Hand-over after the visit to the machine builder

They need a wall-mounted, enclosed rotary isolator switch beside each machine, so that a fitter can cut the supply and lock it off. It interrupts three phases and neutral under load, with no fuse or trip. They would take 50,000 a year. It is a middle-priced product: sound, but bought on price against others.

**Electrical**
- 63 A, 440 V, 50 Hz, duty AC-23A, motors to 22 kW.
- Carries 800 A for one second and withstands an 8 kV impulse.
- Contacts must open and close briskly however slowly the hand turns, and the handle must still open them if whatever gives that speed has failed.

**Operation**
- A quarter turn: up is ON, left is OFF. At most 3 N·m to turn; an angry hand puts 6 N·m on it.
- In OFF it takes three padlocks with 5 to 8 mm shackles. It must refuse them in ON, and also when a contact has welded.
- The enclosure must not open in ON, nor close with handle and switch out of step.

**Installation**
- At most 200 mm high, 130 mm wide and 160 mm deep, handle included. One person holds it to the wall while screwing, so they ask for 0.7 kg at most.
- Fixed from the front with two 4 mm screws.
- Two cable entries at the top and two at the bottom, each for an M20 or M25 gland.
- Fine-stranded conductors of 2.5 to 16 mm²; earth conductors to 16 mm² pass through unswitched.
- With the enclosure open, no finger may reach live metal.
- A worn switch is replaced without taking the enclosure off the wall.

**Environment**
- Outdoors and in washed-down halls, IP65, −20 to +50 °C.

The designer's answer:

Three cases size this switch: 63 A all day, a stalled motor interrupted by a slow hand, and 6 N·m on the handle with one contact welded. The rest is getting it into 160 mm of depth behind a sealed lid.

**Four poles in a row, not in a stack**

Rotary switches often stack their poles along the shaft. A pole here needs 18 mm: a 16 mm arc chamber and a 2 mm wall. Four deep make 72 mm. With 17.5 mm for wall pads and mounting, 35.5 mm of mechanism and 50 mm of lid and handle, that comes to 175 mm, over the limit. Side by side, the poles stand at 12 and 30 mm either side of the shaft in a block 80 mm wide and 33.5 mm deep, and the whole comes to 136.5 mm.

Each pole is a copper bridge that leaves two fixed contacts at once, 4.5 mm at each break, 9 mm in all. A single 9 mm break would need a flexible lead and a 10 mm lift. Over the same 24° of cam at 13.75 mm radius, that steepens the ramp from 44° to 60°.

The narrowest copper that carries the full current is 9 × 2 mm, so 63 A gives 3.5 A/mm². At 800 A it is 44 A/mm², which warms copper about 10 K in a second. A stainless spring of 1.2 N/mm, compressed 9 mm, presses each bridge with 11 N. The tips are silver-nickel. Around each break a folded steel shield draws the arc outward and splits it; the gas leaves by a flue to the back, away from the operator.

**Brisk, yet positive**

With the cam fixed to the shaft, a hand taking 2 s over the turn would open the tips only 0.1 mm between current zeros 10 ms apart. The arc could burn on through several of them. A spring drive alone cures that, but a broken spring would leave the handle in OFF over closed contacts. I want springs for speed and a rigid drive behind them.

So the shaft turns a two-lobed star wheel against two sprung rollers. The lobes push the rollers out 5.6 mm and raise the springs from 69 to 114 N. That stores 1.0 J over 36°, a mean of 1.6 N·m; with friction and the uneven profile I estimate a peak of 2.3 N·m. Past the crest the star runs 20° ahead of the shaft, through play in its bore.

The cam trails the star by 25° and has 15° to go before its ramp works. A further 4.4° takes up the 1 mm of free travel kept for tip wear. The tips therefore part at 44.4° of the star, safely past the crest at 36°. They are fully open at 64°. On the way back they meet at about 18°, again past the crest. If a spring breaks, the hand takes up the play and drives the cam through the star.

With a welded pole, 6 N·m from the hand and about 1.7 N·m from the springs act on the 44° ramp. At a friction of 0.1 that is 7.7 / (0.01375 × tan 49.4°), about 480 N, so I design the cam, follower and cover for 500 N. The follower has a spine to carry it to an outer pole.

**Locking and the lid**

The handle is a dish inside a collar on the lock plate. Three windows in each line up only in OFF, so the shackles themselves block it and no sliding tongue is needed. A lug in a track of the plate gives the 90° stops.

A cross pin on the shaft lies 1 mm in front of a ledge behind the lid. In OFF it passes through the ledge's slot; in ON it traps the lid. Offered up in ON, the lid rests on the pin more than 8 mm short of closing, while its screws reach only 7.5 mm. The coupler's flat socket refuses a shaft that is out of step.

**Shell and sealing**

A 2 mm aluminium casting over this surface of about 0.098 m² weighs 0.53 kg and needs earthing. Polycarbonate at 3 mm weighs 0.35 kg and insulates, so base and lid are polycarbonate. A tongue on the base squeezes the 3 mm lid gasket to 2.3 mm, which is 23%. The handle's O-ring is squeezed 20%, the plate gasket 25%, and the rings on the plate screws' blind posts 23%. Lid screws and wall screws lie outside the seal. The lid screws are M8 because a 6 mm driver then passes through their brass inserts to the wall screws. Each cable entry is a closed skin with two break-out rings.

The block clips on a 35 mm top-hat rail. Two brass earth blocks, clamped on the rail's ends, also stop it sideways. For replacement, a screwdriver pulls the latch.

**Making and assembling 50,000**

At this volume the plastic pieces are injection moulded, with draft on their deep walls. Each wire guard is spot-welded under its terminal cage before the two are zinc-plated. The base needs slides for its knockouts and fixing pockets. The padlock windows of lock plate and handle are formed by cores through the back. The body, deck, cover, carriers and follower are flame-retardant glass-filled polyamide; cam, detent sliders and latch are acetal, for sliding. Contacts, shields, terminal cages and wire guards are stamped. Star and rollers are pressed, sintered and hardened. The shaft is sawn from drawn flat bar. Small screws, pins, O-rings, inserts and rail are bought.

The body takes springs, shields, bridges with their carriers, and contacts with their cages, all from the front. A jig holds the carriers down while the deck goes on. Return spring, follower, cam and shaft follow, then star and squeezed sliders together in tongs, for which the deck has notches, and the cover. The interlock pin is pressed into the shaft after that, as it would not pass the cover. The block clips onto the rail, already fitted in the base. The lid is built up separately and closed in OFF.

**Check against the brief**

- Size: met, 175 × 115 × 136.5 mm.
- Mass: missed. I estimate 1.00 kg against 0.7 kg. Steel, copper and brass account for much of it, in the positive drive and the screw terminals. I see no cheap way to lose 0.30 kg, so I ask the machine builder: will 1.00 kg do if one person holds only the base, with its rail and earth blocks, to the wall? The lid is off for the wall screws anyway, and the switch block can be clipped in afterwards.
- 63 A: 3.5 A/mm²; temperature rise to be tested. An estimated 12 W over 0.098 m² at 8 W/m²K warms the shell 15 K, so 65 °C on a 50 °C day. The air inside and the terminals run hotter; by how much is still to be worked out.
- AC-23A, 22 kW, 800 A and 8 kV: to be tested. I estimate at least 8 mm of clearance round the walls between poles.
- Brisk switching: to be tested. If the hand stops just past the crest, the 20° throw alone opens each break 2.7 mm; with the play in the shaft's and handle's fits I estimate about 4 mm. The rest comes as the hand follows. Opening fully in the throw alone takes 64 − 36 = 28°, so if the arc outlasts the shorter gap, the play in the star's bore must grow to that. The star can also balance within about 1° of its crest. The throw depends on grease and should fail above a friction of about 0.25.
- Opening with a broken spring: met by the positive drive. At 90° of the handle the cam has turned 90 − 25 = 65°, and its ramp ends at 15 + 24 = 39°.
- Quarter turn, up and left: met. Torque of 3 N·m: estimated 2.3, to be tested.
- 6 N·m on the handle: the lug sees 29 MPa and the shaft 83 MPa mean shear at its pin hole; to be tested as a whole. The follower's bending under 500 N at an outer pole has to be calculated first.
- Padlocks: three window pairs, about 10 mm wide; an 8 mm shackle is to be tried. With a welded pole under 6 N·m I estimate that the handle stops at 73°, and a 5 mm shackle enters only from 78°. That 5° margin needs a type test.
- Lid interlock: met. In ON the pin traps the lid after about 1 mm, and a shaft out of step holds it about 15 mm off. With both in ON it stops more than 8 mm off, against a screw reach of 7.5 mm; if the lid is tilted, one screw may catch a thread, but the lid still can't close.
- Wall screws: met, two slots 5 mm wide, 152 mm apart, reached from the front.
- Glands: met, four entries for M20 or M25.
- Conductors: met for size; the cages open 7 mm for 16 mm² and close to 0.3 mm. A closed cage alone would leave 4.7 mm of the mouth free below it, and a wire pushed in there would not be clamped. At 63 A such a wire can burn or spring out live, so each cage carries a steel guard that moves with it and reaches 6 mm below it, 1.3 mm past the mouth's lower edge when the cage is closed. The gas duct on which the open cage rests ends short to make room for it. The cages are supplied open; to be tried with the thinnest and thickest wire. Earth: met, 7 mm bores.
- Finger safety: screw holes are 6.5 mm and the cages sit back in shrouded mouths; to be tested with the finger probe.
- Replacement on the wall: met. The latch draws back 2.5 mm from a 1.8 mm hold on the rail, and the block tilts off while the base stays screwed on.
- IP65, −20 to +50 °C and sunlight on the polycarbonate: to be tested.
- Price: not costed. Pieces, tools and assembly must be priced for 50,000 a year before release.

design.py (build123d, millimetres) builds the pieces and their assembly, and ends with product, the parts list, where each made piece names the folder of its shop programs. Its other words: bodies: what moves as one, the first standing still; joins: how the copies of a body hold; joints: a tree, each at 0 in the pose drawn; stops: copies that meet at the end of a range; couples: gears, screws, belts and cables; followers: pushed along until they touch; springs: their two ends; order: each copy with the way it comes from, and how far; show: about six seconds of the product at work; stands: false if it is held, hung or bolted down; mounted: what a wall, door or bench holds; pushed: stays until it is moved on; yearly: how many are made in a year; spec: the ratings, loads, sizes and flows of such a product; tools: tool points with their payload. Part 1 of 2:

FILE: design.py
"""Enclosed rotary isolator, four poles, 63 A, drawn in ON. In the pieces, z points out of the wall and y up."""
from collections import namedtuple
from math import radians, tan

from build123d import *


DRAFT, SHUT_OFF, PLAY, THIN = 0.5, 3, 0.2, 2  # of the mouldings: draft, lean of windows, running play, inner wall
CUT, SIDES = Mode.SUBTRACT, (1, -1)

# Enclosure
WIDTH, HEIGHT, CORNER_R, SHELL_DRAFT = 115, 175, 6, 1.5
BASE_H, LID_H, BACK_R, FRONT_R, SEAM = 45, 55, 2, 10, 0.5
WALL, LID_RIM = 3, 4
SCOOP_R, SCOOP_L, SCOOP_Z, SCOOP_BLEND = 17.5, 117, 56, 1.5
KNOCKOUT_X, KNOCKOUT_Z, KNOCKOUT_SINK, KNOCKOUT_DS = 30, 22, 0.8, (25.5, 20.5)  # holes for M25 and M20 glands, IEC 62444
KNOCKOUT_SKINS = (1, 0.6)  # the inner ring breaks first
DIMPLE_X, DIMPLE_Z, DIMPLE_D = 44.5, 5.2, 6
POCKET_W, POCKET_H, POCKET_Z, BEVEL_H, PAD_D, PAD_H = 15, 30, 2.5, 7, 18, 1.5
POCKET_L, WALL_SLOT = 18.5, (9, 5)
SCREW_Y, WELL_D, WELL_Z, LID_HEAD_D, LID_HEAD_H, LID_HEAD_EDGE = 76, 11.8, 28, 11, 3.5, 0.4
LID_CROSS, LID_CROSS_H = (7, 1.5), 2
LID_THREAD, LID_PITCH, LID_SCREW_L, LID_THREAD_L, WAIST_D, KEEPER = 8, 1.25, 35.5, 10, 7.2, (7, 1)  # M8 lets a 6 mm driver through to the wall screw
DETOUR_R, HOLLOW_R, PILLAR_CORE_Y = 5.5, 5, 84.3
SEAL_LINE, GROOVE_W, GROOVE_H, TONGUE_W, TONGUE_H, GASKET_W, GASKET_H = 2, 2, 4, 1.2, 1.7, 1.5, 3
BEAD_D, BEAD_PITCH = 2.4, 30

# Lock plate and handle
PLATE_W, PLATE_H, PLATE_R, PLATE_EDGE, COLLAR_R, COLLAR_H, COLLAR_DRAFT, SKIN = 66, 6, 2, 0.6, 31.4, 19, 2, 2.4
NOTCH_X, NOTCH_W, NOTCH_H = 13.5, 3.3, 2.5
LOCK_W, LOCK_TOP, LOCK_ANGLE, THROW = 10, 16.5, 30, 90
HANDLE_GAP, RING_R, RING_Z, RING_TOP, RING_EDGE, DISH_R, FLOOR_R = 0.5, 32, 12.8, 20, 1.5, 26.3, 24.5
GRIP_H, GRIP_DRAFT, GRIP_R = 28.5, 5, 1
GRIP_TIP, GRIP_SHOULDER, GRIP_WAIST, GRIP_TAIL = (1.5, 11), (5.9, 5.3), (4.7, -4), (3.7, -33)
TAIL_CORE, POINTER_CORE = [(3.9, -30), (4.7, -6.5)], ([(4.6, 6.5), (1, 11)], [(2.6, 6.8), (0.7, 9.2)])
HUB, HUB_H, FLAG, FLAG_Y, SINK_D, SINK_Z = (21, 11, 1), 9.5, (8, 7, 2.5), 19, 6, 25
LUG_RS, LUG_ANGLE, LUG_HALF = (15, 20), 225, 25
PLATE_SCREWS, PLATE_SINK, BUSH_D, SEAL_RS, MAT_D, MAT_HOLE, MAT_T, MAT_SET = 36, 2.8, 21, (12, 14), 28, 20.4, 2, 1.5
JOURNAL_D, CORD, GLAND_D, GLAND_H, BUSH_L, PLATE_RIB_R = 14, 2, 17.2, 2.8, 3.5, 26
DRIVE, DRIVE_H, STEM_D, HANDLE_HOLE = (12, 8.5), 7.5, 5.5, 2.5
BRACKET_W, BRACKET_H, BRACKET_T, BRACKET_PEGS = 46, 11.5, 2.5, (21.5, 35)
KEYHOLE_D, KEYHOLE_SLOT, FUNNEL, LEDGE_H = 10.4, (21, 4.5), 3.3, 5
POST_D, POST_RING, POST_GLAND_D, POST_GLAND_H = 9.6, (4, 1.5), 7.2, 1.15

# Rail: slotted top hat 35 x 7.5, IEC 60715, with the switch's foot, its latch and the earth terminals
RAIL_W, RAIL_H, RAIL_T, TROUGH_W, RAIL_BEND, RAIL_L, RAIL_Z = 35, 7.5, 1, 27, 0.8, 100, 8.5
RAIL_SLOT, RAIL_PITCH, RAIL_SCREW_X, RAIL_HOLE, RAIL_BOSS, WASHER = (15, 5.3), 25, 45.2, 4.6, 11, (9, 4.3, 0.5)
FOOT_W, FOOT_H, HOOK_SLOT, HOOK_REACH = 35.4, 3, 1.4, 1.8
LATCH_W, LATCH_WING, LATCH_H, LATCH_FLOOR, LATCH_BODY, LATCH_L, LATCH_PULL = 10, 14, 5.4, 1.5, 11.5, 39, 2.5
LATCH_SEAT, LATCH_POST, LATCH_GROOVE, LATCH_GROOVE_Z, LATCH_EYE, LATCH_EYE_Y = 3.5, (3.4, 2.5), 2.8, -1.1, (6, 2), -35.5
EARTH, EARTH_BORE, EARTH_BORE_Z, EARTH_SCREW_Y, EARTH_SCREW_L, EARTH_THREAD, EARTH_PITCH = (10, 23, 22), 7, 12, 7.2, 12, 5, 0.8
EARTH_MOUTH = 8

# Compression springs
Spring = namedtuple("Spring", "wire outside coils free fitted")
CONTACT_SPRING = Spring(0.75, 8, 6, 21, 12)
RETURN_SPRING = Spring(0.8, 15, 2.5, 13, 11)
DETENT_SPRING = Spring(1.4, 9, 11, 36.5, 28)
LATCH_SPRING = Spring(0.45, 3.5, 9, 13, 11)

# Bought flanged heat-set inserts, with their makers' hole sizes
Insert = namedtuple("Insert", "thread pitch length knurl hole flange")
LID_INSERT, RAIL_INSERT, FLANGE_T = Insert(LID_THREAD, LID_PITCH, 9.5, 10.3, 9.6, 12), Insert(4, 0.7, 6.5, 6.3, 5.6, 7.5), 1

# Bought pan head screws: thread, length, head across, head high; the M4 ones of class 8.8
TERMINAL_SCREW, RAIL_SCREW, HANDLE_SCREW = (4, 12, 8, 3.1), (4, 30, 8, 3.1), (2.2, 13, 4.2, 1.8)
BLOCK_SCREW, PLATE_SCREW = (2.9, 13, 5.5, 2.4), (2.9, 16, 5.5, 2.4)

# Poles, with z from the rail's front face; the terminals take 2.5 to 16 mm2 at 1.2 N m
POLE_XS, BLOCK_W, BLOCK_L, BODY_L, BODY_H, CHAMBER_W, CHAMBER_L, BAY_W = (-30, -12, 12, 30), 80, 80, 73, 33.5, 16, 36, 4
STRIP_W, STRIP_T, STRIP_R, WAIST_W, EAR_W, EAR_YS, TIP_Y, TIP_D, TIP_H, TIP_RIM = 11, 2, 0.4, 9, 12, (19.4, 22.3), 10, 6, 1, 4
STROKE, WEAR, PEG_D, PEG_H = 4.5, 1, 6.2, 5
TERMINAL_Y, TERMINAL_W, TERMINAL_L, WIRE_W, WIRE_H, SHROUD_W, LEDGE = 28, 15.2, 12, 8, 7, 13, 1.4
DRIVER_D, DRIVER_ROOM, TOWER_D = 6.5, 8.6, 12
TERMINAL_THREAD, TERMINAL_PITCH, CAGE_TRAVEL = TERMINAL_SCREW[0], 0.7, 6.7
CAGE_T, CAGE_W, CAGE_H, CAGE_L, CAGE_BEND, CAGE_LAPS = 2, 10.4, 9.6, 11, 1.6, (3.8, -4.5)
GUARD_T, GUARD_W, GUARD_H, GUARD_ROOM = 0.8, 9, 6, 2.5  # closed, it still reaches below the wire's mouth
SHIELD_T, SHIELD_W, SHIELD_L, SHIELD_H, SHIELD_NECK, SHIELD_PLAY = 0.8, 15.3, 7.4, 13, (4, 2.4), 0.15
FLUE_W, FLUE_Y, DUCT_W, DUCT_Y = 7.2, 20.8, 5, 19.8
CARRIER_T, CARRIER_W, PUSHER_W, LEG_T, LEG_L, BARB, RIB = 4, 14.6, 5, 1.3, 8, 0.5, 1.5

# Mechanism, greased. The shaft winds the star over its crest. The springs then throw the star ahead of the hand by LEAD,
# and hold the handle at its far stop. The cam trails the star by LAG either way, so the tips part and meet only in that flight.
# Behind both plays the drive is positive. The tips part at half throw, so a welded pole stops a forced handle short of the padlock windows
LEAD, LAG, CREST_ANGLE, CREST_EDGE = 20, 25, 36, 1
STAR_THROW = THROW + LEAD
RAMP_RS, RAMP_START, RAMP_ANGLE, LAND, CAM_LAND, DISC_T = (12, 15.5), 15, 24, 12, 60, 4  # thrown on through its play, the cam still stands on its land
FOLLOWER_L, FOLLOWER_W, FOLLOWER_T, SHOE_H, SPINDLE_D, SPINDLE_BORE, BEARING_D, BEARING_H = 66, 12, 4, 12, 12, 9.7, 16, 2.5
SPINE_W, SPINE_H, FOLLOWER_HUB_R = 5.3, 5, 11.2
ON_R, OFF_R = 13.5, 11.5
ROLLER_PATH = [(0, ON_R), (18, 16.8), (CREST_ANGLE, 19.6), (50, 17.5), (65, 14.7), (88, 13.3), (STAR_THROW, OFF_R), (145, ON_R)]  # star's turn, radius
STAR_T, STAR_HUB_D, STAR_BORE, STAR_SINK, DOG_R, DOG_HALF = 4.5, 13, 9.8, 2.6, 11.5, 12
STOP_RS, STOP_ANGLE, STOP_HALF, STOP_H, BACKING_RS, BACKING_ANGLES = (8.5, 11), 55, 8, 2, (14, 16.5), (0, 20)
THRUST_GAP = 0.1  # over the star's stop lugs, through which the cover backs a forced cam
ROLLER_D, ROLLER_H, AXLE_D, AXLE_L = 7, 5, 2.5, 9.2
SLIDER_W, SLIDER_H, SLIDER_NOSE, SLIDER_SEAT, CHEEK_L, SPRING_PEG, SPRING_PEG_L = 12.4, 9.5, 1.2, 5.8, 15.5, (2.4, 5.4), 18
SHAFT_BAR, SHAFT_L, POINT_L, POINT_D, PIN_D, PIN_HOLE, CAM_PIN_L, LOCK_PIN_L = (8, 5), 59.5, 3, 4, 2.5, 2.48, 8, 18
DECK_SCREW_Y, DECK_RIB_XS, DECK_RIB_H, TRACK_PITCH, COVER_SCREWS, COVER_T = 21.2, (21, 35.1), 10, 8.2, (35, 20), 4
PILOT_D, CLEAR_D, BOSS_D, PILOT_L, COVER_SINK = 2.4, 3.3, 6.5, 12, BLOCK_SCREW[3]  # for 2.9 thread-forming screws

# Places in the switch block
LIFT = STROKE + WEAR
BRIDGE_Z = THIN + CONTACT_SPRING.fitted
CONTACT_Z = BRIDGE_Z + STRIP_T + 2 * TIP_H
CONTACT_TOP = CONTACT_Z + STRIP_T
CAGE_Z = CONTACT_Z - WIRE_H - CAGE_T
DECK_TOP = BODY_H + THIN
FOLLOWER_Z = DECK_TOP + LIFT + 0.5
FOLLOWER_SEAT = DECK_TOP + BEARING_H + RETURN_SPRING.fitted - FOLLOWER_Z
CAM_Z = FOLLOWER_Z + FOLLOWER_T + LIFT
SLIDER_Z = CAM_Z + DISC_T + PLAY
COVER_Z = SLIDER_Z + SLIDER_H + 0.3
STAR_Z = CAM_Z + DISC_T - STAR_SINK
SHAFT_Z = DECK_TOP + PLAY
CAM_PIN_Z = STAR_Z - PLAY - PIN_D / 2 - SHAFT_Z  # along the shaft
DETENT_Y, DETENT_Z = ON_R + SLIDER_SEAT, SLIDER_Z + SLIDER_H / 2
TAIL_Y = TERMINAL_Y + TERMINAL_L / 2 + LEDGE
LATCH_Y = -RAIL_W / 2 - LATCH_SEAT

# Levels from the back of the base
BLOCK_Z = RAIL_Z + RAIL_H
EARTH_SCREW_Z = RAIL_Z + RAIL_T + EARTH_BORE_Z + EARTH_SCREW_L - 2.9  # screwed home in the empty bore
EARTH_TOP = RAIL_Z + RAIL_T + EARTH[2]
FRONT_Z = BASE_H + LID_H
HANDLE_Z = FRONT_Z + PLATE_H + HANDLE_GAP
COUPLER_Z = FRONT_Z - BUSH_L - PLAY
BRACKET_Z = FRONT_Z - WALL - BRACKET_H
LOCK_PIN_Z = COUPLER_Z - THIN - 0.3 - PIN_D / 2 - BLOCK_Z - SHAFT_Z  # along the shaft

# Screw patterns
PLATE_HOLES = GridLocations(PLATE_SCREWS, PLATE_SCREWS, 2, 2).locations
COVER_HOLES = GridLocations(*COVER_SCREWS, 2, 2).locations

# Middle lines of the folded strips
_x, _floor, _roof = (CAGE_W + CAGE_T) / 2, CAGE_T / 2, CAGE_H + 1.5 * CAGE_T
_lap = _roof + CAGE_T + 0.05
CAGE_LINE = [(CAGE_LAPS[0], _roof), (-_x, _roof), (-_x, _floor), (_x, _floor), (_x, _lap), (CAGE_LAPS[1], _lap)]
_x = (CAGE_L - GUARD_T) / 2
GUARD_LINE = [(-CAGE_L / 4, -GUARD_T / 2), (_x, -GUARD_T / 2), (_x, -GUARD_H)]
_x, _back = (SHIELD_W - SHIELD_T) / 2, SHIELD_T / 2
SHIELD_LINE = [(-_x, SHIELD_L), (-_x, _back), (_x, _back), (_x, SHIELD_L)]
_x, _back, _lip = (TROUGH_W - RAIL_T) / 2, RAIL_T / 2, RAIL_H - RAIL_T / 2
RAIL_LINE = [(-RAIL_W / 2, _lip), (-_x, _lip), (-_x, _back), (_x, _back), (_x, _lip), (RAIL_W / 2, _lip)]


def level(z):
    return Plane.XY.offset(z)


def drafted(amount, angle=DRAFT, mode=Mode.ADD, axis=Axis.Z):
    """Extrudes the last sketch with draft: it narrows away from the sketch."""
    prisms = extrude(amount=amount, dir=axis.direction, mode=Mode.PRIVATE).solids()
    root = Plane(prisms[0].faces().sort_by(axis, reverse=amount < 0)[0])
    add([prism.draft(prism.faces().filter_by(axis, reverse=True), root, -angle) for prism in prisms], mode=mode)


def both_ends(y, x=0, z=0):
    """A place and its twin, half a turn about z."""
    return [Rot(0, 0, turn) * Pos(x, y, z) for turn in (0, 180)]


def poles(z=0):
    return [Pos(x, 0, z) for x in POLE_XS]


def pole_ends(y, z=0):
    """The supply and the load end of each pole."""
    return [pole * end for pole in poles(z) for end in both_ends(y)]


def polar(r, angle):
    return Vector(r, 0).rotate(Axis.Z, angle)


def sector(radii, start, end):
    with BuildSketch() as s:
        with BuildLine():
            inner, outer = [CenterArc((0, 0), r, start, end - start) for r in radii]
            Line(inner @ 0, outer @ 0)
            Line(inner @ 1, outer @ 1)
        make_face()
    return s.sketch


def symmetric(half):
    """An outline from its right half, listed upward."""
    return [*half, *[(-x, y) for x, y in reversed(half) if x]]


def folded(line, thickness, radius, width):
    """A strip folded along a middle line in XZ."""
    with BuildPart() as p:
        with BuildSketch(Plane.XZ):
            with BuildLine():
                FilletPolyline(line, radius=radius + thickness / 2)
            trace(line_width=thickness)
        extrude(amount=width / 2, both=True)
    return p.part


def sealed_room(inset):
    """The rim's outline, set in; it passes inside the lid screws."""
    with BuildSketch() as s:
        Rectangle(WIDTH - 2 * inset, HEIGHT - 2 * inset)
        with Locations(both_ends(HEIGHT / 2)):
            SlotCenterToCenter(HEIGHT - 2 * SCREW_Y, 2 * (DETOUR_R + inset), 90, mode=CUT)
        rows = s.vertices().group_by(Axis.Y)
        fillet(rows[0] + rows[-1], CORNER_R - inset)
    return s.sketch


def seal_band(width):
    with BuildSketch() as s:
        add(sealed_room(SEAL_LINE - width / 2))
        add(sealed_room(SEAL_LINE + width / 2), mode=CUT)
    return s.sketch


def knockout():
    """A shallow recess about y with a break-out groove for each gland size."""
    with BuildPart() as p:
        with BuildSketch():
            Rectangle(KNOCKOUT_DS[0] / 2, 2 * KNOCKOUT_SINK, align=(Align.MIN, Align.CENTER))
            for d, skin in zip(KNOCKOUT_DS, KNOCKOUT_SKINS):
                with Locations((d / 2, 0)):
                    Polygon((-0.6, skin - WALL), (-0.1, skin - WALL), (0.05, KNOCKOUT_SINK), (-1.2, KNOCKOUT_SINK), align=None)
        revolve(axis=Axis.Y)
    return p.part


def end_wall(z):
    return HEIGHT / 2 - (BASE_H - z) * tan(radians(SHELL_DRAFT))


def on_end_walls(x, z):
    return [end * Rot(-SHELL_DRAFT, 0, 0) for side in SIDES for end in both_ends(end_wall(z), side * x, z)]


def fixing_pocket():
    """Room for a wall screw under the lid screw's pillar, with the bevel over its mouth."""
    top = POCKET_Z + POCKET_H
    with BuildPart() as p:
        with BuildSketch(Plane.XZ), Locations((0, POCKET_Z + POCKET_H / 2)):
            Rectangle(POCKET_W, POCKET_H)
        drafted(-POCKET_L, axis=Axis.Y)
        fillet(p.edges().filter_by(Axis.Z).group_by(Axis.Y)[0], POCKET_W / 2 - 0.5)
        with BuildSketch(Plane.YZ):
            Polygon((0, top + BEVEL_H), (-2, top - 1), (0, top - 1), align=None)
        extrude(amount=POCKET_W / 2, both=True)
    return p.part


def make_base():
    with BuildPart() as room:
        with BuildSketch(level(BASE_H)):
            add(sealed_room(WALL))
        drafted(WALL - BASE_H, SHELL_DRAFT)
        fillet(room.edges().group_by(Axis.Z)[0], WALL / 3)
        with BuildSketch(level(POCKET_Z + POCKET_H + WALL)), Locations(both_ends(HEIGHT / 2)):
            SlotOverall(2 * (POCKET_L + SKIN), POCKET_W + 2 * SKIN, 90)
        drafted(-BASE_H, -DRAFT, CUT)
    with BuildPart() as p:
        with BuildSketch(level(BASE_H)):
            RectangleRounded(WIDTH, HEIGHT, CORNER_R)
        drafted(-BASE_H, SHELL_DRAFT)
        fillet(p.edges().group_by(Axis.Z)[0], BACK_R)
        chamfer(p.edges().group_by(Axis.Z)[-1], SEAM)
        with BuildSketch(level(BACK_R)):  # pads that stand on the wall
            with Locations(both_ends(SCREW_Y)):
                Circle(PAD_D / 2)
            with GridLocations(RAIL_SCREW_X, 0, 3, 1):
                Circle(RAIL_BOSS / 2 - 1)
        drafted(-BACK_R - PAD_H, SHELL_DRAFT)
        add(room.part, mode=CUT)
        with BuildSketch(level(BASE_H)):
            add(seal_band(TONGUE_W))
        extrude(amount=TONGUE_H)
        with Locations(on_end_walls(KNOCKOUT_X, KNOCKOUT_Z)):
            add(knockout(), mode=CUT)
        with Locations(on_end_walls(DIMPLE_X, DIMPLE_Z)):
            Cone(DIMPLE_D / 2 + 0.1, DIMPLE_D / 2 - 0.1, 2 * KNOCKOUT_SINK, rotation=(90, 0, 0), mode=CUT)
        with Locations(both_ends(HEIGHT / 2)):
            add(fixing_pocket(), mode=CUT)
        with BuildSketch(level(WALL)), Locations(both_ends(SCREW_Y)):  # wall screws: a size 2 driver reaches them through the inserts
            SlotOverall(*WALL_SLOT, 90)
        drafted(-WALL - PAD_H, -DRAFT, CUT)
        with Locations(both_ends(SCREW_Y, z=BASE_H)):
            CounterBoreHole(LID_INSERT.hole / 2, LID_INSERT.flange / 2, FLANGE_T, BASE_H / 2)
        with BuildSketch(level(BASE_H)), Locations(both_ends(PILLAR_CORE_Y)):  # coring of the pillars
            SlotOverall(2 * HOLLOW_R, RIB)
        drafted(1 - LID_INSERT.length, mode=CUT)
        with Locations(both_ends(HEIGHT / 2, z=BASE_H)):  # drains of the screw wells
            Box(POCKET_W, WALL, 2 * SEAM, mode=CUT)
            Box(HOLLOW_R, 4 * WALL, 2 * SEAM, mode=CUT)
        with BuildSketch(level(RAIL_Z)):  # bosses and ribs under the rail
            with Locations(both_ends(0, RAIL_SCREW_X)):
                Circle(RAIL_BOSS / 2)
            with GridLocations(2 * RAIL_SCREW_X / 3, 0, 4, 1):
                Rectangle(RIB, TROUGH_W)
        drafted(WALL - RAIL_Z, -DRAFT)
        with Locations(both_ends(0, RAIL_SCREW_X, RAIL_Z)):
            CounterBoreHole(RAIL_INSERT.hole / 2, RAIL_INSERT.flange / 2, FLANGE_T, RAIL_INSERT.length + 1)
    return p.part


def scoop(grow=0):
    """A round-ended hollow along x."""
    with BuildPart() as p:
        with BuildSketch():
            SlotOverall(SCOOP_L + 2 * grow, 2 * (SCOOP_R + grow))
            split(bisect_by=Plane.ZX)
        revolve(axis=Axis.X)
    return p.part


def make_lid():
    scoops, hollow = both_ends(HEIGHT / 2, z=SCOOP_Z), HEIGHT / 2 - WALL - SCREW_Y
    with BuildPart() as room:
        with BuildSketch():
            add(sealed_room(LID_RIM))
        drafted(LID_H)
        with BuildSketch(Plane.XZ):
            RectangleRounded(WIDTH - WALL - LID_RIM, 2 * (LID_H - WALL), FRONT_R - THIN)
        extrude(amount=HEIGHT, both=True, mode=Mode.INTERSECT)
        with Locations(scoops):
            add(scoop(WALL), mode=CUT)
    with BuildPart() as p:
        with BuildSketch():
            Rectangle(WIDTH, HEIGHT)
        drafted(LID_H, SHELL_DRAFT)
        fillet(p.edges().filter_by(Axis.Y).group_by(Axis.Z)[-1], FRONT_R)
        fillet([e for e in p.edges() if abs(e.center().Y) > SCREW_Y and e.center().Z > 1], CORNER_R)
        with Locations(scoops):
            add(scoop(), mode=CUT)
        fillet(p.edges(Select.NEW), SCOOP_BLEND)
        add(room.part, mode=CUT)
        with BuildSketch():
            add(seal_band(GROOVE_W))
        drafted(GROOVE_H, mode=CUT)
        with BuildSketch(level(WELL_Z)), Locations(both_ends(SCREW_Y)):
            Circle(WELL_D / 2)
        drafted(LID_H, -DRAFT, CUT)
        with BuildSketch(), Locations(both_ends(SCREW_Y)):  # hollows under the screw seats; their rims bear on the inserts' flanges
            Circle(HOLLOW_R)
            Rectangle(2 * HOLLOW_R, hollow, align=(Align.CENTER, Align.MIN))
        drafted(WELL_Z - WALL, mode=CUT)
        with BuildSketch(level(WELL_Z - WALL)), Locations(both_ends(SCREW_Y)):  # and beside the wells
            Rectangle(2 * HOLLOW_R - 1, hollow - 0.5, align=(Align.CENTER, Align.MIN))
            Circle(WELL_D / 2 + 1.2, mode=CUT)
            Rectangle(WALL, 2 * hollow, mode=CUT)
        drafted(SCOOP_Z - SCOOP_R - WELL_Z, mode=CUT)
        with Locations(both_ends(SCREW_Y, z=WELL_Z)):
            Hole((LID_THREAD + PLAY) / 2, WALL)
        with BuildSketch(level(LID_H)):
            Circle(BUSH_D / 2 + PLAY)
            with Locations(PLATE_HOLES):
                Circle(CLEAR_D / 2)
        drafted(-WALL, -DRAFT, CUT)
    return p.part


def make_lid_gasket():
    with BuildPart() as p:
        with BuildSketch():
            add(seal_band(GASKET_W))
            with GridLocations(WIDTH - 2 * SEAL_LINE, BEAD_PITCH, 2, 6):  # beads that grip the groove
                Circle(BEAD_D / 2)
            with GridLocations(BEAD_PITCH, HEIGHT - 2 * SEAL_LINE, 4, 2):
                Circle(BEAD_D / 2)
        extrude(amount=GASKET_H)
    return p.part


def cross(span, width):
    a, b, c = span / 2, width / 2, span / 4
    return symmetric([(b, -a), (b, -c), (c, -b), (a, -b), (a, b), (c, b), (b, c), (b, a)])


def make_lid_screw():
    shank = LID_THREAD_L - LID_SCREW_L
    with BuildPart() as p:
        with BuildSketch(Plane.XZ) as s:
            Polygon((0, -LID_SCREW_L), (LID_THREAD / 2, -LID_SCREW_L), (LID_THREAD / 2, shank), (WAIST_D / 2, shank), (WAIST_D / 2, 0),
                    (LID_HEAD_D / 2, 0), (LID_HEAD_D / 2, LID_HEAD_H), (0, LID_HEAD_H), align=None)
            chamfer(s.vertices().group_by(Axis.X)[-1].sort_by(Axis.Y)[-1], LID_HEAD_EDGE)
        revolve(axis=Axis.Z)
        with BuildSketch(level(LID_HEAD_H)):
            Polygon(cross(*LID_CROSS), align=None)
        extrude(amount=-LID_CROSS_H, mode=CUT)
    return p.part


def make_insert(size):
    """Drawn at the root of its knurl, whose crests are melted into the hole's wall"""
    with BuildPart() as p:
        add(tube(size.hole + 0.1, size.thread, -size.length))
        add(tube(size.flange, size.thread, -FLANGE_T))
    return p.part


def lock_windows(radii, top, angle):
    """Three arches for padlock shackles, open to the back."""
    with BuildPart() as arch:
        with BuildSketch(Plane.YZ) as s:
            Trapezoid(LOCK_W + 1, top, 90 - SHUT_OFF, align=(Align.CENTER, Align.MIN))
            fillet(s.vertices().group_by(Axis.Y)[-1], LOCK_W / 2 - 0.5)
        extrude(amount=PLATE_W)
        with BuildSketch():
            add(sector(radii, -45, 45))
        drafted(top + 1, SHUT_OFF, Mode.INTERSECT)
    with BuildPart() as p, PolarLocations(0, 3, angle):
        add(arch.part)
    return p.part


def plate_openings():
    """The collar's windows, and two notches for a label holder."""
    with BuildPart() as p:
        add(lock_windows((COLLAR_R - SKIN - 1, COLLAR_R + 0.6), LOCK_TOP, LOCK_ANGLE))
        with BuildSketch(), Locations([(side * NOTCH_X, PLATE_W / 2 - 1) for side in SIDES]):
            Rectangle(NOTCH_W, 2 * THIN)
        drafted(NOTCH_H, 3)
    return p.part


def make_lock_plate():
    under, start, end = PLATE_H - SKIN, LUG_ANGLE - LUG_HALF, LUG_ANGLE + THROW + LUG_HALF
    with BuildPart() as p:
        with BuildSketch():
            RectangleRounded(PLATE_W, PLATE_W, PLATE_R)
        drafted(PLATE_H, 1)
        fillet(p.edges().group_by(Axis.Z)[-1], PLATE_EDGE)
        with BuildSketch():
            RectangleRounded(PLATE_W - 2 * THIN, PLATE_W - 2 * THIN, 1)
        drafted(under, 1, CUT)
        with BuildSketch(Plane.XZ):
            with Locations((COLLAR_R, PLATE_H)):
                Trapezoid(SKIN, COLLAR_H - PLATE_H, 90 - COLLAR_DRAFT, align=(Align.MAX, Align.MIN))
            bore, gland = (JOURNAL_D + PLAY) / 2, GLAND_H - BUSH_L  # bush with the O-ring's seat
            Polygon((GLAND_D / 2 + 0.4, -BUSH_L), (BUSH_D / 2 - 0.1, -BUSH_L), (BUSH_D / 2, under), (0, under), (0, gland), (GLAND_D / 2, gland),
                    (GLAND_D / 2, 0.6 - BUSH_L), align=None)
        revolve(axis=Axis.Z)
        with BuildSketch(level(gland)):
            Circle(bore)
        drafted(COLLAR_H, -DRAFT, CUT)
        with BuildSketch(level(MAT_SET)):  # land that squeezes the gasket, its ribs and the floor of the lug's track
            Circle(SEAL_RS[1])
            with PolarLocations(0, 4, 0, 180):
                Rectangle(2 * PLATE_RIB_R, WALL)
            add(sector((SEAL_RS[0], LUG_RS[1] + WALL), start - 8, end + 8))
            Circle(SEAL_RS[0], mode=CUT)
        extrude(amount=under - MAT_SET)
        with BuildSketch(level(under)), Locations(PLATE_HOLES):  # bosses that stand on the lid
            Circle(SINK_D / 2 + RIB)
        drafted(-under)
        with Locations(level(PLATE_H)), Locations(PLATE_HOLES):
            CounterBoreHole(CLEAR_D / 2, SINK_D / 2, PLATE_SINK)
        with BuildSketch(level(PLATE_H)):  # its ends stop the handle's lug
            add(sector((LUG_RS[0] - 0.5, LUG_RS[1] + 0.5), start, end))
        extrude(amount=-SKIN - HANDLE_GAP, mode=CUT)
        add(plate_openings(), mode=CUT)
    return p.part


def make_plate_gasket():
    return tube(MAT_D, MAT_HOLE, MAT_T)


def handle_windows():
    """They meet the collar's windows in OFF."""
    return lock_windows((FLOOR_R - THIN, COLLAR_R - SKIN), LOCK_TOP - PLATE_H - HANDLE_GAP, LOCK_ANGLE - THROW)


def make_handle():
    groove = RING_TOP - SKIN
    with BuildPart() as grip:
        with BuildSketch(level(GRIP_H)) as s:
            with BuildLine():
                Polyline((0, GRIP_TIP[1]), GRIP_TIP, GRIP_SHOULDER)
                flank = Polyline((0, GRIP_TAIL[1]), GRIP_TAIL, GRIP_WAIST)
                TangentArc(GRIP_WAIST, GRIP_SHOULDER, tangent=flank % 1)
                mirror(about=Plane.YZ)
            make_face()
        drafted(-GRIP_H, -GRIP_DRAFT)
        with BuildSketch(Plane.XZ):  # it ends in the dish's wall and on the ring
            Polygon((0, 1), (FLOOR_R + 1, 1), (DISH_R + 1, groove + 0.5), (RING_R - 0.2, groove + 0.5), (RING_R - 0.4, GRIP_H), (0, GRIP_H), align=None)
        revolve(axis=Axis.Z, mode=Mode.INTERSECT)
        fillet(grip.edges().group_by(Axis.Z)[-1] + [e for e in grip.edges() if e.center().Y > 0 and e.length > RING_TOP], GRIP_R)
    with BuildPart() as core:  # coring of the grip; a web carries the dish's wall across it
        with BuildSketch():
            Polygon(symmetric(TAIL_CORE), align=None)
        drafted(GRIP_H - SKIN, GRIP_DRAFT)
        with BuildSketch(level(GRIP_H)), Locations((0, -FLOOR_R)):
            Rectangle(RING_R, THIN)
        drafted(-GRIP_H, mode=CUT)
    with BuildPart() as p:
        with BuildSketch(Plane.XZ) as s:
            Polygon((0, 0), (FLOOR_R + THIN, 0), (DISH_R + THIN, groove), (RING_R - THIN, groove), (RING_R - THIN + 0.2, RING_Z), (RING_R, RING_Z),
                    (RING_R - 0.1, RING_TOP), (DISH_R, RING_TOP), (FLOOR_R, THIN), (0, THIN), align=None)
            rows = s.vertices().group_by(Axis.Y)
            fillet(rows[-1] + rows[1].sort_by(Axis.X)[-1:], RING_EDGE)
        revolve(axis=Axis.Z)
        add(grip.part)
        with BuildSketch():
            RectangleRounded(*HUB)
        drafted(HUB_H, 1)
        add(core.part, mode=CUT)
        for z, half in zip((0, GRIP_H - SKIN), POINTER_CORE):
            with BuildSketch(level(z)):
                Polygon(symmetric(half), align=None)
        loft(mode=CUT)
        with BuildSketch():  # socket for the coupler
            Rectangle(*(side + PLAY for side in DRIVE))
        drafted(DRIVE_H + 0.5, mode=CUT)
        with BuildSketch(level(DRIVE_H)):
            RectangleRounded(DRIVE[1] + 0.5, DRIVE[1], 1)
        drafted(SINK_Z - SKIN - DRIVE_H, 3, CUT)
        with BuildSketch(level(SINK_Z)):
            Circle(SINK_D / 2)
        drafted(GRIP_H, -DRAFT, CUT)
        Hole(HANDLE_HOLE / 2)
        with BuildSketch(), Locations((0, FLAG_Y)):  # shows the position
            RectangleRounded(*FLAG)
        extrude(amount=SKIN, mode=CUT)
        with BuildSketch():
            add(sector(LUG_RS, LUG_ANGLE - LUG_HALF, LUG_ANGLE + LUG_HALF))
        extrude(amount=-HANDLE_GAP - SKIN)
        add(handle_windows(), mode=CUT)
    return p.part


def make_coupler():
    """Joins handle and shaft through the lid; z = 0 is its flange's face."""
    drive, mouth = HANDLE_Z - COUPLER_Z, -THIN
    top = drive + SINK_Z - SKIN
    with BuildPart() as p:
        with BuildSketch(Plane.XZ):
            r, flange = JOURNAL_D / 2, BUSH_D / 2
            Polygon((0, mouth), (flange, mouth), (flange, 0), (r, 0), (r, GLAND_H), (r - 0.1, drive - 1), (r - 0.16, drive),
                    (STEM_D / 2 + 0.2, drive), (STEM_D / 2, top), (0, top), align=None)
        revolve(axis=Axis.Z)
        with BuildSketch(level(drive)):
            RectangleRounded(*DRIVE, 1.4)
        drafted(DRIVE_H)
        with BuildSketch(level(mouth)):  # takes the flat shaft only when handle and switch agree
            Rectangle(*(side + 2 * PLAY for side in SHAFT_BAR))
        drafted(drive + DRIVE_H - THIN - mouth, mode=CUT)
        chamfer(p.faces().sort_by(Axis.Z)[0].inner_wires()[0].edges(), 0.8)
        with BuildSketch(level(top)):
            Circle(0.4 * HANDLE_SCREW[0])
        drafted(1 - HANDLE_SCREW[1], mode=CUT)
    return p.part


def keyhole():
    """A funnel for the shaft's point, and a slot for its pin."""
    with BuildPart() as p:
        with BuildSketch(Plane.XZ):
            Polygon((0, 0), (KEYHOLE_D / 2 + FUNNEL, 0), (KEYHOLE_D / 2, FUNNEL), (KEYHOLE_D / 2, LEDGE_H), (0, LEDGE_H), align=None)
        revolve(axis=Axis.Z)
        with BuildSketch():
            SlotOverall(*KEYHOLE_SLOT)
        drafted(LEDGE_H, SHUT_OFF)
    return p.part


def make_interlock_bracket():
    """Its ledge traps the shaft's pin, and so the lid, except in OFF. Offered in ON, it lands on the pin before the lid screws bite."""
    with BuildPart() as p:
        with BuildSketch():
            RectangleRounded(BRACKET_W, BRACKET_W, (BRACKET_W - PLATE_SCREWS) / 2)
        extrude(amount=BRACKET_T)
        with BuildSketch(level(LEDGE_H)):
            Circle(LOCK_PIN_L / 2)
        drafted(-LEDGE_H, -SHUT_OFF)
        add(keyhole(), mode=CUT)
        with BuildSketch(level(BRACKET_T)):
            with Locations(PLATE_HOLES):
                Circle(POST_D / 2)
            with Locations(both_ends(0, PLATE_SCREWS / 2)):
                Rectangle(THIN, PLATE_SCREWS)
        drafted(BRACKET_H - BRACKET_T)
        with BuildSketch(), Locations(PLATE_HOLES):
            Circle(BOSS_D / 2)
        drafted(-SKIN)
        with BuildSketch(level(BRACKET_H)), Locations(PLATE_HOLES):  # blind, and sealed to the lid: rain that follows a screw ends here
            Circle(PILOT_D / 2)
        drafted(-BRACKET_H - 1, mode=CUT)
        with Locations(level(BRACKET_H)), Locations(PLATE_HOLES):
            Hole(POST_GLAND_D / 2, POST_GLAND_H)
        with BuildSketch(), GridLocations(*BRACKET_PEGS, 2, 2):  # centre the lid's drive on the mechanism cover
            Circle(THIN)
        drafted(BLOCK_Z + COVER_Z - BRACKET_Z, 3)
        chamfer(p.edges().group_by(Axis.Z)[0], 1)
    return p.part


def make_rail():
    with BuildPart() as p:
        add(folded(RAIL_LINE, RAIL_T, RAIL_BEND, RAIL_L), rotation=(0, 0, 90))
        with BuildSketch(), GridLocations(RAIL_PITCH, 0, 5, 1):
            SlotOverall(*RAIL_SLOT)
        extrude(amount=RAIL_T, mode=CUT)
    return p.part


def make_earth_terminal():
    """Takes two 16 mm2 conductors and is the switch's end stop; its screw clamps it and the rail on a brass insert."""
    with BuildPart() as p:
        with BuildSketch(Plane.XZ):
            Rectangle(EARTH[0], EARTH[2], align=(Align.CENTER, Align.MIN))
        extrude(amount=EARTH[1] / 2, both=True)
        with Locations([end * ALONG_Y for end in both_ends(EARTH[1] / 2, z=EARTH_BORE_Z)]):
            CounterSinkHole(EARTH_BORE / 2, EARTH_MOUTH / 2, EARTH[1] / 2, 90)
        Hole(RAIL_HOLE / 2)
        with Locations(both_ends(EARTH_SCREW_Y, z=EARTH[2])):
            Hole(EARTH_THREAD / 2, EARTH[2] - EARTH_BORE_Z)
    return p.part


def wire_entries():
    with BuildPart() as p:
        with BuildSketch(level(BODY_H)), Locations(pole_ends(BLOCK_L / 2 - THIN)):
            Rectangle(WIRE_W + THIN, 6 * THIN)
        drafted(CONTACT_Z - WIRE_H - BODY_H, SHUT_OFF)
    return p.part


def flues():
    """They lead each break's gas down to its duct."""
    with BuildPart() as p:
        with BuildSketch(level(CONTACT_Z)), Locations(pole_ends(FLUE_Y)):
            Rectangle(FLUE_W, 2 * SKIN, align=(Align.CENTER, Align.MAX))
        drafted(THIN - CONTACT_Z, SHUT_OFF)
    return p.part


def hook_groove(side):
    """Half of the slot for the rail's upper lip; it widens toward the block's side."""
    with BuildPart() as p:
        with BuildSketch(Plane.YZ), Locations((FOOT_W / 2, 0)):
            Rectangle(HOOK_REACH + PLAY, HOOK_SLOT, align=Align.MAX)
        drafted(side * BLOCK_W / 2, -DRAFT, axis=Axis.X)
    return p.part


def latch_grooves():
    with BuildPart() as p:
        with BuildSketch(Plane.XZ.offset(BLOCK_L / 2)), Locations([(side * (LATCH_WING / 2 - 1), LATCH_GROOVE_Z) for side in SIDES]):
            Rectangle(LATCH_GROOVE, LATCH_GROOVE)
        drafted((BLOCK_L - RAIL_W) / 2, axis=Axis.Y)
    return p.part


def make_body():
    wall_y = (CHAMBER_L / 2 + TERMINAL_Y - TERMINAL_L / 2) / 2
    with BuildPart() as p:
        with BuildSketch(level(BODY_H)):
            RectangleRounded(BLOCK_W, BODY_L, THIN)
            with Locations(poles()):  # shrouds keep a finger from the cages
                Rectangle(SHROUD_W, BLOCK_L)
        drafted(-BODY_H)
        with BuildSketch(level(BODY_H)):  # arc chambers, with ribs that guide the carrier and keep the shields
            with Locations(poles()):
                Rectangle(CHAMBER_W, CHAMBER_L)
                for span in (CARRIER_T + 3 * PLAY + RIB, 2 * TIP_Y - 3 * PLAY - RIB):
                    with GridLocations(CHAMBER_W, span, 2, 2):
                        Rectangle(2 * RIB, RIB, mode=CUT)
            Rectangle(BAY_W, BODY_L - 2 * THIN)
            with Locations(both_ends(DECK_SCREW_Y)):
                Rectangle(BAY_W, BOSS_D, mode=CUT)
            with Locations(pole_ends(TERMINAL_Y)):
                Rectangle(TERMINAL_W, TERMINAL_L)
                with Locations((0, -TERMINAL_L / 2)), GridLocations(TERMINAL_W - THIN, 0, 2, 1):  # coring where the walls cross
                    Rectangle(THIN, SKIN)
        drafted(THIN - BODY_H, mode=CUT)
        with BuildSketch(level(THIN)), Locations(pole_ends(TERMINAL_Y - GUARD_ROOM / 2)):  # the open cages rest on the ducts, which end short of the wire guards
            Rectangle(DUCT_W + 2 * RIB, TERMINAL_L - GUARD_ROOM)
        drafted(CAGE_Z - GUARD_T - THIN)
        with BuildSketch():  # they vent to the back, outside the rail; beyond the guards' room this is coring
            with Locations(pole_ends(DUCT_Y)):
                Rectangle(DUCT_W, BLOCK_L / 2 - SKIN - DUCT_Y, align=(Align.CENTER, Align.MIN))
            with Locations(pole_ends(TERMINAL_Y + (TERMINAL_L - GUARD_ROOM) / 2)):
                Rectangle(2 * DUCT_W, GUARD_ROOM + 2 * RIB, mode=CUT)
        drafted(CAGE_Z - GUARD_T - RIB, mode=CUT)
        add(flues(), mode=CUT)
        with BuildSketch(level(THIN)), Locations(poles()), GridLocations(CHAMBER_W, CHAMBER_L - SHIELD_L, 2, 2):  # the shields stand on these
            Rectangle(2 * RIB, SHIELD_L + WALL)
        drafted(CONTACT_TOP - SHIELD_H - THIN)
        with BuildSketch(level(THIN)), Locations(poles()):  # pegs for the contact springs
            Circle(PEG_D / 2)
            Circle(PEG_D / 2 - RIB, mode=CUT)
        drafted(PEG_H, 2)
        with BuildSketch(level(BODY_H)), Locations(pole_ends(wall_y)):
            Rectangle(CHAMBER_W, 2 * THIN + 1)
        drafted(CONTACT_TOP - PLAY - BODY_H, mode=CUT)
        with BuildSketch(level(BODY_H)):  # seats of the fixed contacts
            with Locations(pole_ends(wall_y)):
                Rectangle(WAIST_W + 2 * PLAY, 2 * THIN + 1)
            with Locations(pole_ends(EAR_YS[0] - PLAY)):
                Rectangle(EAR_W + 2 * PLAY, 2 * THIN, align=(Align.CENTER, Align.MIN))
            with Locations(pole_ends(TAIL_Y - LEDGE)):
                Rectangle(WAIST_W + 2 * PLAY, 2 * LEDGE + 3 * PLAY)
        drafted(CONTACT_Z - BODY_H, mode=CUT)
        add(wire_entries(), mode=CUT)
        with BuildSketch(level(BODY_H)), Locations(both_ends(DECK_SCREW_Y)):
            Circle(PILOT_D / 2)
        drafted(-PILOT_L, mode=CUT)
        with BuildSketch(), Locations(both_ends(DECK_SCREW_Y + 0.5)):  # coring under the screws
            Circle(CLEAR_D / 2)
        drafted(BODY_H - PILOT_L - THIN, mode=CUT)
        with BuildSketch():  # foot for the IEC 60715 rail
            with Locations(both_ends((FOOT_W + THIN) / 2)):
                Rectangle(BLOCK_W - 1, THIN)
            with Locations((0, -FOOT_W / 2)):
                Rectangle(LATCH_WING + 4 * THIN, 3 * THIN, mode=CUT)
            with Locations((0, RAIL_W / 2)):
                Rectangle(BLOCK_W - 1, 2 * HOOK_REACH)
        extrude(amount=-FOOT_H)
        add([hook_groove(side) for side in SIDES], mode=CUT)
        with BuildSketch(), Locations((0, -RAIL_W / 2)):  # the latch's guides and its spring's post
            with Locations([(side * (LATCH_WING / 2 + PLAY), -LATCH_PULL) for side in SIDES]):
                Rectangle(2 * THIN, LATCH_BODY + THIN, align=(Align.CENTER, Align.MAX))
            with Locations((0, -LATCH_SEAT - LATCH_SPRING.fitted)):
                Rectangle(*LATCH_POST, align=(Align.CENTER, Align.MAX))
        drafted(LATCH_FLOOR + PLAY - LATCH_H)
        add(latch_grooves(), mode=CUT)
    return p.part


def make_latch():
    """Sprung slide under the body; y = 0 is the rail's edge."""
    floor, barb = LATCH_FLOOR - LATCH_H, -LATCH_SEAT - LATCH_SPRING.fitted - LATCH_POST[1]
    wing, back = -PLAY - THIN, RAIL_W - FOOT_W
    with BuildPart() as p:
        with BuildSketch(Plane.YZ):
            Polygon((-LATCH_L, -LATCH_H), (-0.5, -LATCH_H), (HOOK_REACH, wing), (HOOK_REACH, -HOOK_SLOT), (back, -HOOK_SLOT), (back, -PLAY),
                    (-LATCH_BODY, -PLAY), (-LATCH_BODY - PLAY, floor), (-LATCH_L, floor), align=None)
        extrude(amount=LATCH_WING / 2, both=True)
        with BuildSketch(level(wing)), Locations([(side * LATCH_W, 0) for side in SIDES]):  # room for the guides' lips
            Rectangle(LATCH_W, 2 * LATCH_L, align=(Align.CENTER, Align.MAX))
        drafted(-LATCH_H, -DRAFT, CUT)
        with BuildSketch(), Locations((0, -LATCH_SEAT)):
            Rectangle(LATCH_SPRING.outside + 2 * PLAY, LATCH_L, align=(Align.CENTER, Align.MAX))
        drafted(floor, mode=CUT)
        with BuildSketch(Plane.YZ):  # snaps behind the post
            Polygon((barb - 2, floor), (barb, floor), (barb, floor + PLAY + BARB), align=None)
        extrude(amount=LATCH_POST[0] / 2, both=True)
        with BuildSketch(level(floor)), Locations((0, LATCH_EYE_Y)):  # for a screwdriver
            SlotOverall(*LATCH_EYE)
        extrude(amount=-LATCH_FLOOR, mode=CUT)
    return p.part


def contact_outline():
    """Its ears are keyed in the chamber's wall."""
    edge, ear, (near, far) = WAIST_W / 2, EAR_W / 2, EAR_YS
    return symmetric([(TIP_D / 2, TIP_Y - TIP_RIM), (edge, TIP_Y), (edge, near), (ear, near), (ear, far), (edge, far), (edge, TAIL_Y)])


def bridge_outline():
    """The carrier's legs lie in its waist."""
    notch = (CARRIER_T + PLAY) / 2
    end = [(WAIST_W / 2, notch), (STRIP_W / 2, notch), (STRIP_W / 2, TIP_Y - TIP_RIM), (TIP_D / 2, TIP_Y + TIP_RIM)]
    return symmetric([(x, -y) for x, y in reversed(end)] + end)


def copper_blank(outline):
    with BuildPart() as p:
        with BuildSketch() as s:
            Polygon(outline, align=None)
            fillet(s.vertices(), STRIP_R)
        extrude(amount=STRIP_T)
    return p.part


def make_fixed_contact():
    return copper_blank(contact_outline())


def make_bridge():
    return copper_blank(bridge_outline())


def tube(outside, inside, length):
    with BuildPart() as p:
        with BuildSketch():
            Circle(outside / 2)
            if inside:
                Circle(inside / 2, mode=CUT)
        extrude(amount=length)
    return p.part


def make_tip():
    return tube(TIP_D, 0, TIP_H)


def make_spring(size):
    return tube(size.outside, size.outside - 2 * size.wire, size.fitted)


def make_cage():
    with BuildPart() as p:
        add(folded(CAGE_LINE, CAGE_T, CAGE_BEND, CAGE_L))
        with Locations((0, 0, CAGE_H + 2 * CAGE_T)):  # tapped through both laps
            Hole(TERMINAL_THREAD / 2, 2 * CAGE_T)
    return p.part


def make_wire_guard():
    """Hangs from the cage's floor and shuts the space below to a wire; z = 0 is the floor's underside, and x points to the mouth."""
    return folded(GUARD_LINE, GUARD_T, GUARD_T, GUARD_W)


def make_arc_shield():
    """Its legs flank both tips and the whole gap, and draw the arc onto its neck, which splits it in two."""
    with BuildPart() as p:
        add(folded(SHIELD_LINE, SHIELD_T, SHIELD_T, SHIELD_H))
        with BuildSketch(), Locations(both_ends(SHIELD_H / 2)):
            Rectangle(CHAMBER_W, SHIELD_H - SHIELD_NECK[0])
        extrude(amount=SHIELD_NECK[1], mode=CUT)
    return p.part


def make_carrier():
    """A pusher between two legs that snap under the bridge; y = 0 is the bridge's top."""
    leg, hook, top = (WAIST_W + PLAY) / 2, -STRIP_T - 0.1, FOLLOWER_Z - WEAR - BRIDGE_Z - STRIP_T
    pusher, shoulder = PUSHER_W / 2, CARRIER_W / 2
    with BuildPart() as p:
        with BuildSketch():
            Polygon(symmetric([(pusher, 0), (pusher, LEG_L), (leg, LEG_L), (leg, hook), (leg - BARB, hook), (leg - BARB, hook - 0.5), (leg + PLAY, hook - 2),
                               (leg + LEG_T, hook - 2), (leg + LEG_T, LEG_L), (shoulder, LEG_L), (shoulder, LEG_L + 3), (pusher, LEG_L + 3), (pusher, top)]), align=None)
        extrude(amount=CARRIER_T / 2, both=True)
        chamfer(p.edges().group_by(Axis.Y)[-1], 0.6)
    return p.part


def housing_plan(wall):
    """The room of cam, follower and sliders, grown by a wall."""
    with BuildSketch() as s:
        Circle(RAMP_RS[1] + 0.7 + wall)
        Rectangle(FOLLOWER_L + 2 + 2 * wall, FOLLOWER_W + 0.7 + 2 * wall)
        Rectangle(SLIDER_W + 0.5 + 2 * wall, 2 * (DETENT_Y + DETENT_SPRING.fitted + 0.1 + wall))
        if wall:
            with Locations(COVER_HOLES):
                Circle(BOSS_D / 2)
            with Locations(pole_ends(TERMINAL_Y)):
                Circle(DRIVER_ROOM / 2 - PLAY, mode=CUT)
    return s.sketch

def make_deck():
    """Closes the poles and houses the mechanism."""
    top, skirt = COVER_Z - BODY_H, CHAMBER_L / 2 - TIP_Y
    with BuildPart() as p:
        with BuildSketch():
            RectangleRounded(BLOCK_W, BLOCK_L, THIN)
            add(housing_plan(THIN + PLAY))
        extrude(amount=THIN)
        with BuildSketch(level(THIN)), Locations(pole_ends(TERMINAL_Y)):  # caps over the terminal screws
            Circle(TOWER_D / 2)
        drafted(THIN)
        with BuildSketch(level(THIN)):
            add(housing_plan(THIN + PLAY))
        drafted(top - THIN)
        with BuildSketch(level(THIN)), Locations([at for x in DECK_RIB_XS for at in both_ends(0, x)]):  # stiffen the plate over the terminals
            Rectangle(THIN + PLAY, BLOCK_L - THIN)
        drafted(DECK_RIB_H)
        with BuildSketch(level(top)):
            add(housing_plan(0))
        drafted(THIN - top, mode=CUT)
        with BuildSketch(level(top)):  # for the tongs that lower star, sliders and squeezed springs in as one
            Rectangle(WALL, HEIGHT)
        drafted(-SLIDER_H, mode=CUT)
        with BuildSketch(level(THIN)), Locations(both_ends(DECK_SCREW_Y + TRACK_PITCH)), GridLocations(0, TRACK_PITCH, 1, 4):  # the sliders ride on these
            Rectangle(SLIDER_W + THIN, THIN)
        drafted(SLIDER_Z - DECK_TOP)
        with BuildSketch(level(THIN)):
            Circle(BEARING_D / 2)
            Circle(SPINDLE_D / 2, mode=CUT)
        extrude(amount=BEARING_H)
        with BuildSketch():
            with Locations(pole_ends(TIP_Y + PLAY)):  # skirts shut each break off from terminal and neighbour, and hold contact and shield down
                Rectangle(CHAMBER_W - 2 * PLAY, skirt + SKIN, align=(Align.CENTER, Align.MIN))
                Rectangle(CHAMBER_W - 2 * PLAY - 2 * RIB, 2 * skirt, mode=CUT)
            with Locations(pole_ends(TAIL_Y)):
                Rectangle(THIN, SKIN)
        drafted(CONTACT_TOP - BODY_H)
        with BuildSketch(), Locations(pole_ends(TAIL_Y + PLAY)):  # tongues cover the live ends of the contacts
            Rectangle(WIRE_W, WALL, align=(Align.CENTER, Align.MIN))
        drafted(CONTACT_Z - BODY_H)
        with BuildSketch():
            with Locations(poles()):
                Rectangle(PUSHER_W + 2 * PLAY, CARRIER_T + 2 * PLAY)
            with Locations(pole_ends(TERMINAL_Y)):
                Circle(DRIVER_ROOM / 2)
            with Locations(both_ends(DECK_SCREW_Y)):
                Circle(CLEAR_D / 2)
        extrude(amount=THIN, mode=CUT)
        with Locations(pole_ends(TERMINAL_Y)):
            Hole(DRIVER_D / 2)
        with BuildSketch(level(top)), Locations(COVER_HOLES):
            Circle(PILOT_D / 2)
        drafted(-PILOT_L, mode=CUT)
        with BuildSketch(), GridLocations(COVER_SCREWS[0] - THIN, COVER_SCREWS[1], 2, 2):  # coring under the screws, clear of the skirts
            Circle(CLEAR_D / 2)
        drafted(top - PILOT_L - THIN, mode=CUT)
    return p.part


def make_cover():
    flat = SHAFT_BAR[1] / 2 + PLAY
    with BuildPart() as p:
        with BuildSketch():
            add(housing_plan(THIN))
            RectangleRounded(*(pitch + BOSS_D + THIN for pitch in COVER_SCREWS), (BOSS_D + THIN) / 2)
            Circle(STAR_BORE / 2 + PLAY, mode=CUT)
            with Locations(both_ends(-flat, flat)):  # with the lid off, these corners keep the shaft in line with the coupler
                Rectangle(WALL, WALL, align=(Align.MIN, Align.MAX))
        extrude(amount=COVER_T)
        with Locations(level(COVER_T)), Locations(COVER_HOLES):  # close to the cam's thrust, and sunk under the interlock bracket
            CounterBoreHole(CLEAR_D / 2, SINK_D / 2, COVER_SINK)
        with BuildSketch():  # the star's bearing
            Circle((STAR_HUB_D + PLAY) / 2)
        extrude(amount=STOP_H, mode=CUT)
        with BuildSketch(), PolarLocations(0, 2, STOP_ANGLE):  # their ends stop the star
            add(sector((STOP_RS[0] - 0.5, STOP_RS[1] + 0.5), -STOP_HALF, STAR_THROW + STOP_HALF))
        extrude(amount=STOP_H + THRUST_GAP, mode=CUT)
        with BuildSketch(), PolarLocations(0, 2):  # back the cam's rim when a welded pole is forced
            add(sector(BACKING_RS, *BACKING_ANGLES))
        drafted(SLIDER_Z - COVER_Z)
    return p.part


def ramps(land, inset=0):
    """Two lobes, each a helical ramp up to a flat land on the x axis."""
    foot, r = -LAND - RAMP_ANGLE, sum(RAMP_RS) / 2
    with BuildPart() as lobe:
        with BuildSketch(Plane.XZ) as s, Locations((r, 0)):
            Trapezoid(RAMP_RS[1] - RAMP_RS[0] - 2 * inset, LIFT + 1, 88, align=(Align.CENTER, Align.MAX))
        with BuildLine():
            Helix(LIFT * 360 / RAMP_ANGLE, LIFT, r)
        sweep(is_frenet=True)
        revolve(Pos(0, 0, LIFT) * Rot(0, 0, RAMP_ANGLE) * s.sketch.face(), Axis.Z, land)
        split(bisect_by=Plane.XY)
    with BuildPart() as p, PolarLocations(0, 2, foot):
        add(lobe.part)
    return p.part


def make_follower():
    """z = 0 is the face that carries the ramps."""
    back = level(-FOLLOWER_T)
    with BuildPart() as p:
        with BuildSketch(back):
            Circle(RAMP_RS[1] + PLAY)
            Rectangle(FOLLOWER_L, FOLLOWER_W - 1)
        drafted(FOLLOWER_T)
        with BuildSketch(back), Locations(both_ends(0, POLE_XS[0])):  # guide shoes
            Rectangle(WALL, FOLLOWER_W)
        drafted(SHOE_H)
        add(ramps(2 * LAND, PLAY))
        with BuildSketch():  # the spine carries a hand's force to a welded outer pole
            Rectangle(FOLLOWER_L - 1, SPINE_W)
        drafted(SPINE_H)
        with BuildSketch():  # hub over the return spring
            Circle(FOLLOWER_HUB_R)
        drafted(SPINE_H)
        with BuildSketch(back):
            Circle(BEARING_D / 2 + 0.5)
        drafted(FOLLOWER_SEAT, mode=CUT)
        Hole(SPINDLE_D / 2 + 0.5)
    return p.part


def make_star():
    """Two lobes that wind the detent springs; z = 0 is the end that stands in the cam."""
    path, top = [polar(r, 90 * side - turn) for side in SIDES for turn, r in ROLLER_PATH], COVER_Z + STOP_H - STAR_Z
    middle = DETENT_Z - STAR_Z
    with BuildPart() as p:
        with BuildSketch(level(middle)) as s:
            with BuildLine():
                for n in range(0, len(path), 2):
                    ThreePointArc(path[n - 2], path[n - 1], path[n])
            make_face()
            offset(amount=-ROLLER_D / 2)
            fillet(s.vertices().sort_by_distance((0, 0, 0))[-2:], CREST_EDGE)
        extrude(amount=STAR_T / 2, both=True)
        with BuildSketch():  # hub, with the dogs that drive the cam
            Circle(STAR_HUB_D / 2)
            with PolarLocations(0, 2, STOP_ANGLE):
                add(sector((STAR_BORE / 2, DOG_R), -DOG_HALF, DOG_HALF))
        extrude(amount=middle)
        with BuildSketch(level(middle)):  # journal and stop lugs
            Circle(STAR_HUB_D / 2)
            with PolarLocations(0, 2, STOP_ANGLE):
                add(sector(STOP_RS, -STOP_HALF, STOP_HALF))
        extrude(amount=top - middle)
        with BuildSketch() as hole:  # the shaft has its play in this hole
            for turn in (0, -LEAD):
                Rectangle(STAR_HUB_D, SHAFT_BAR[1] + 0.1, turn)
            Circle(STAR_BORE / 2, mode=Mode.INTERSECT)
            fillet(hole.vertices().filter_by(lambda v: abs(v.Y) > 0.1), 0.3)
        extrude(amount=top, mode=CUT)
    return p.part
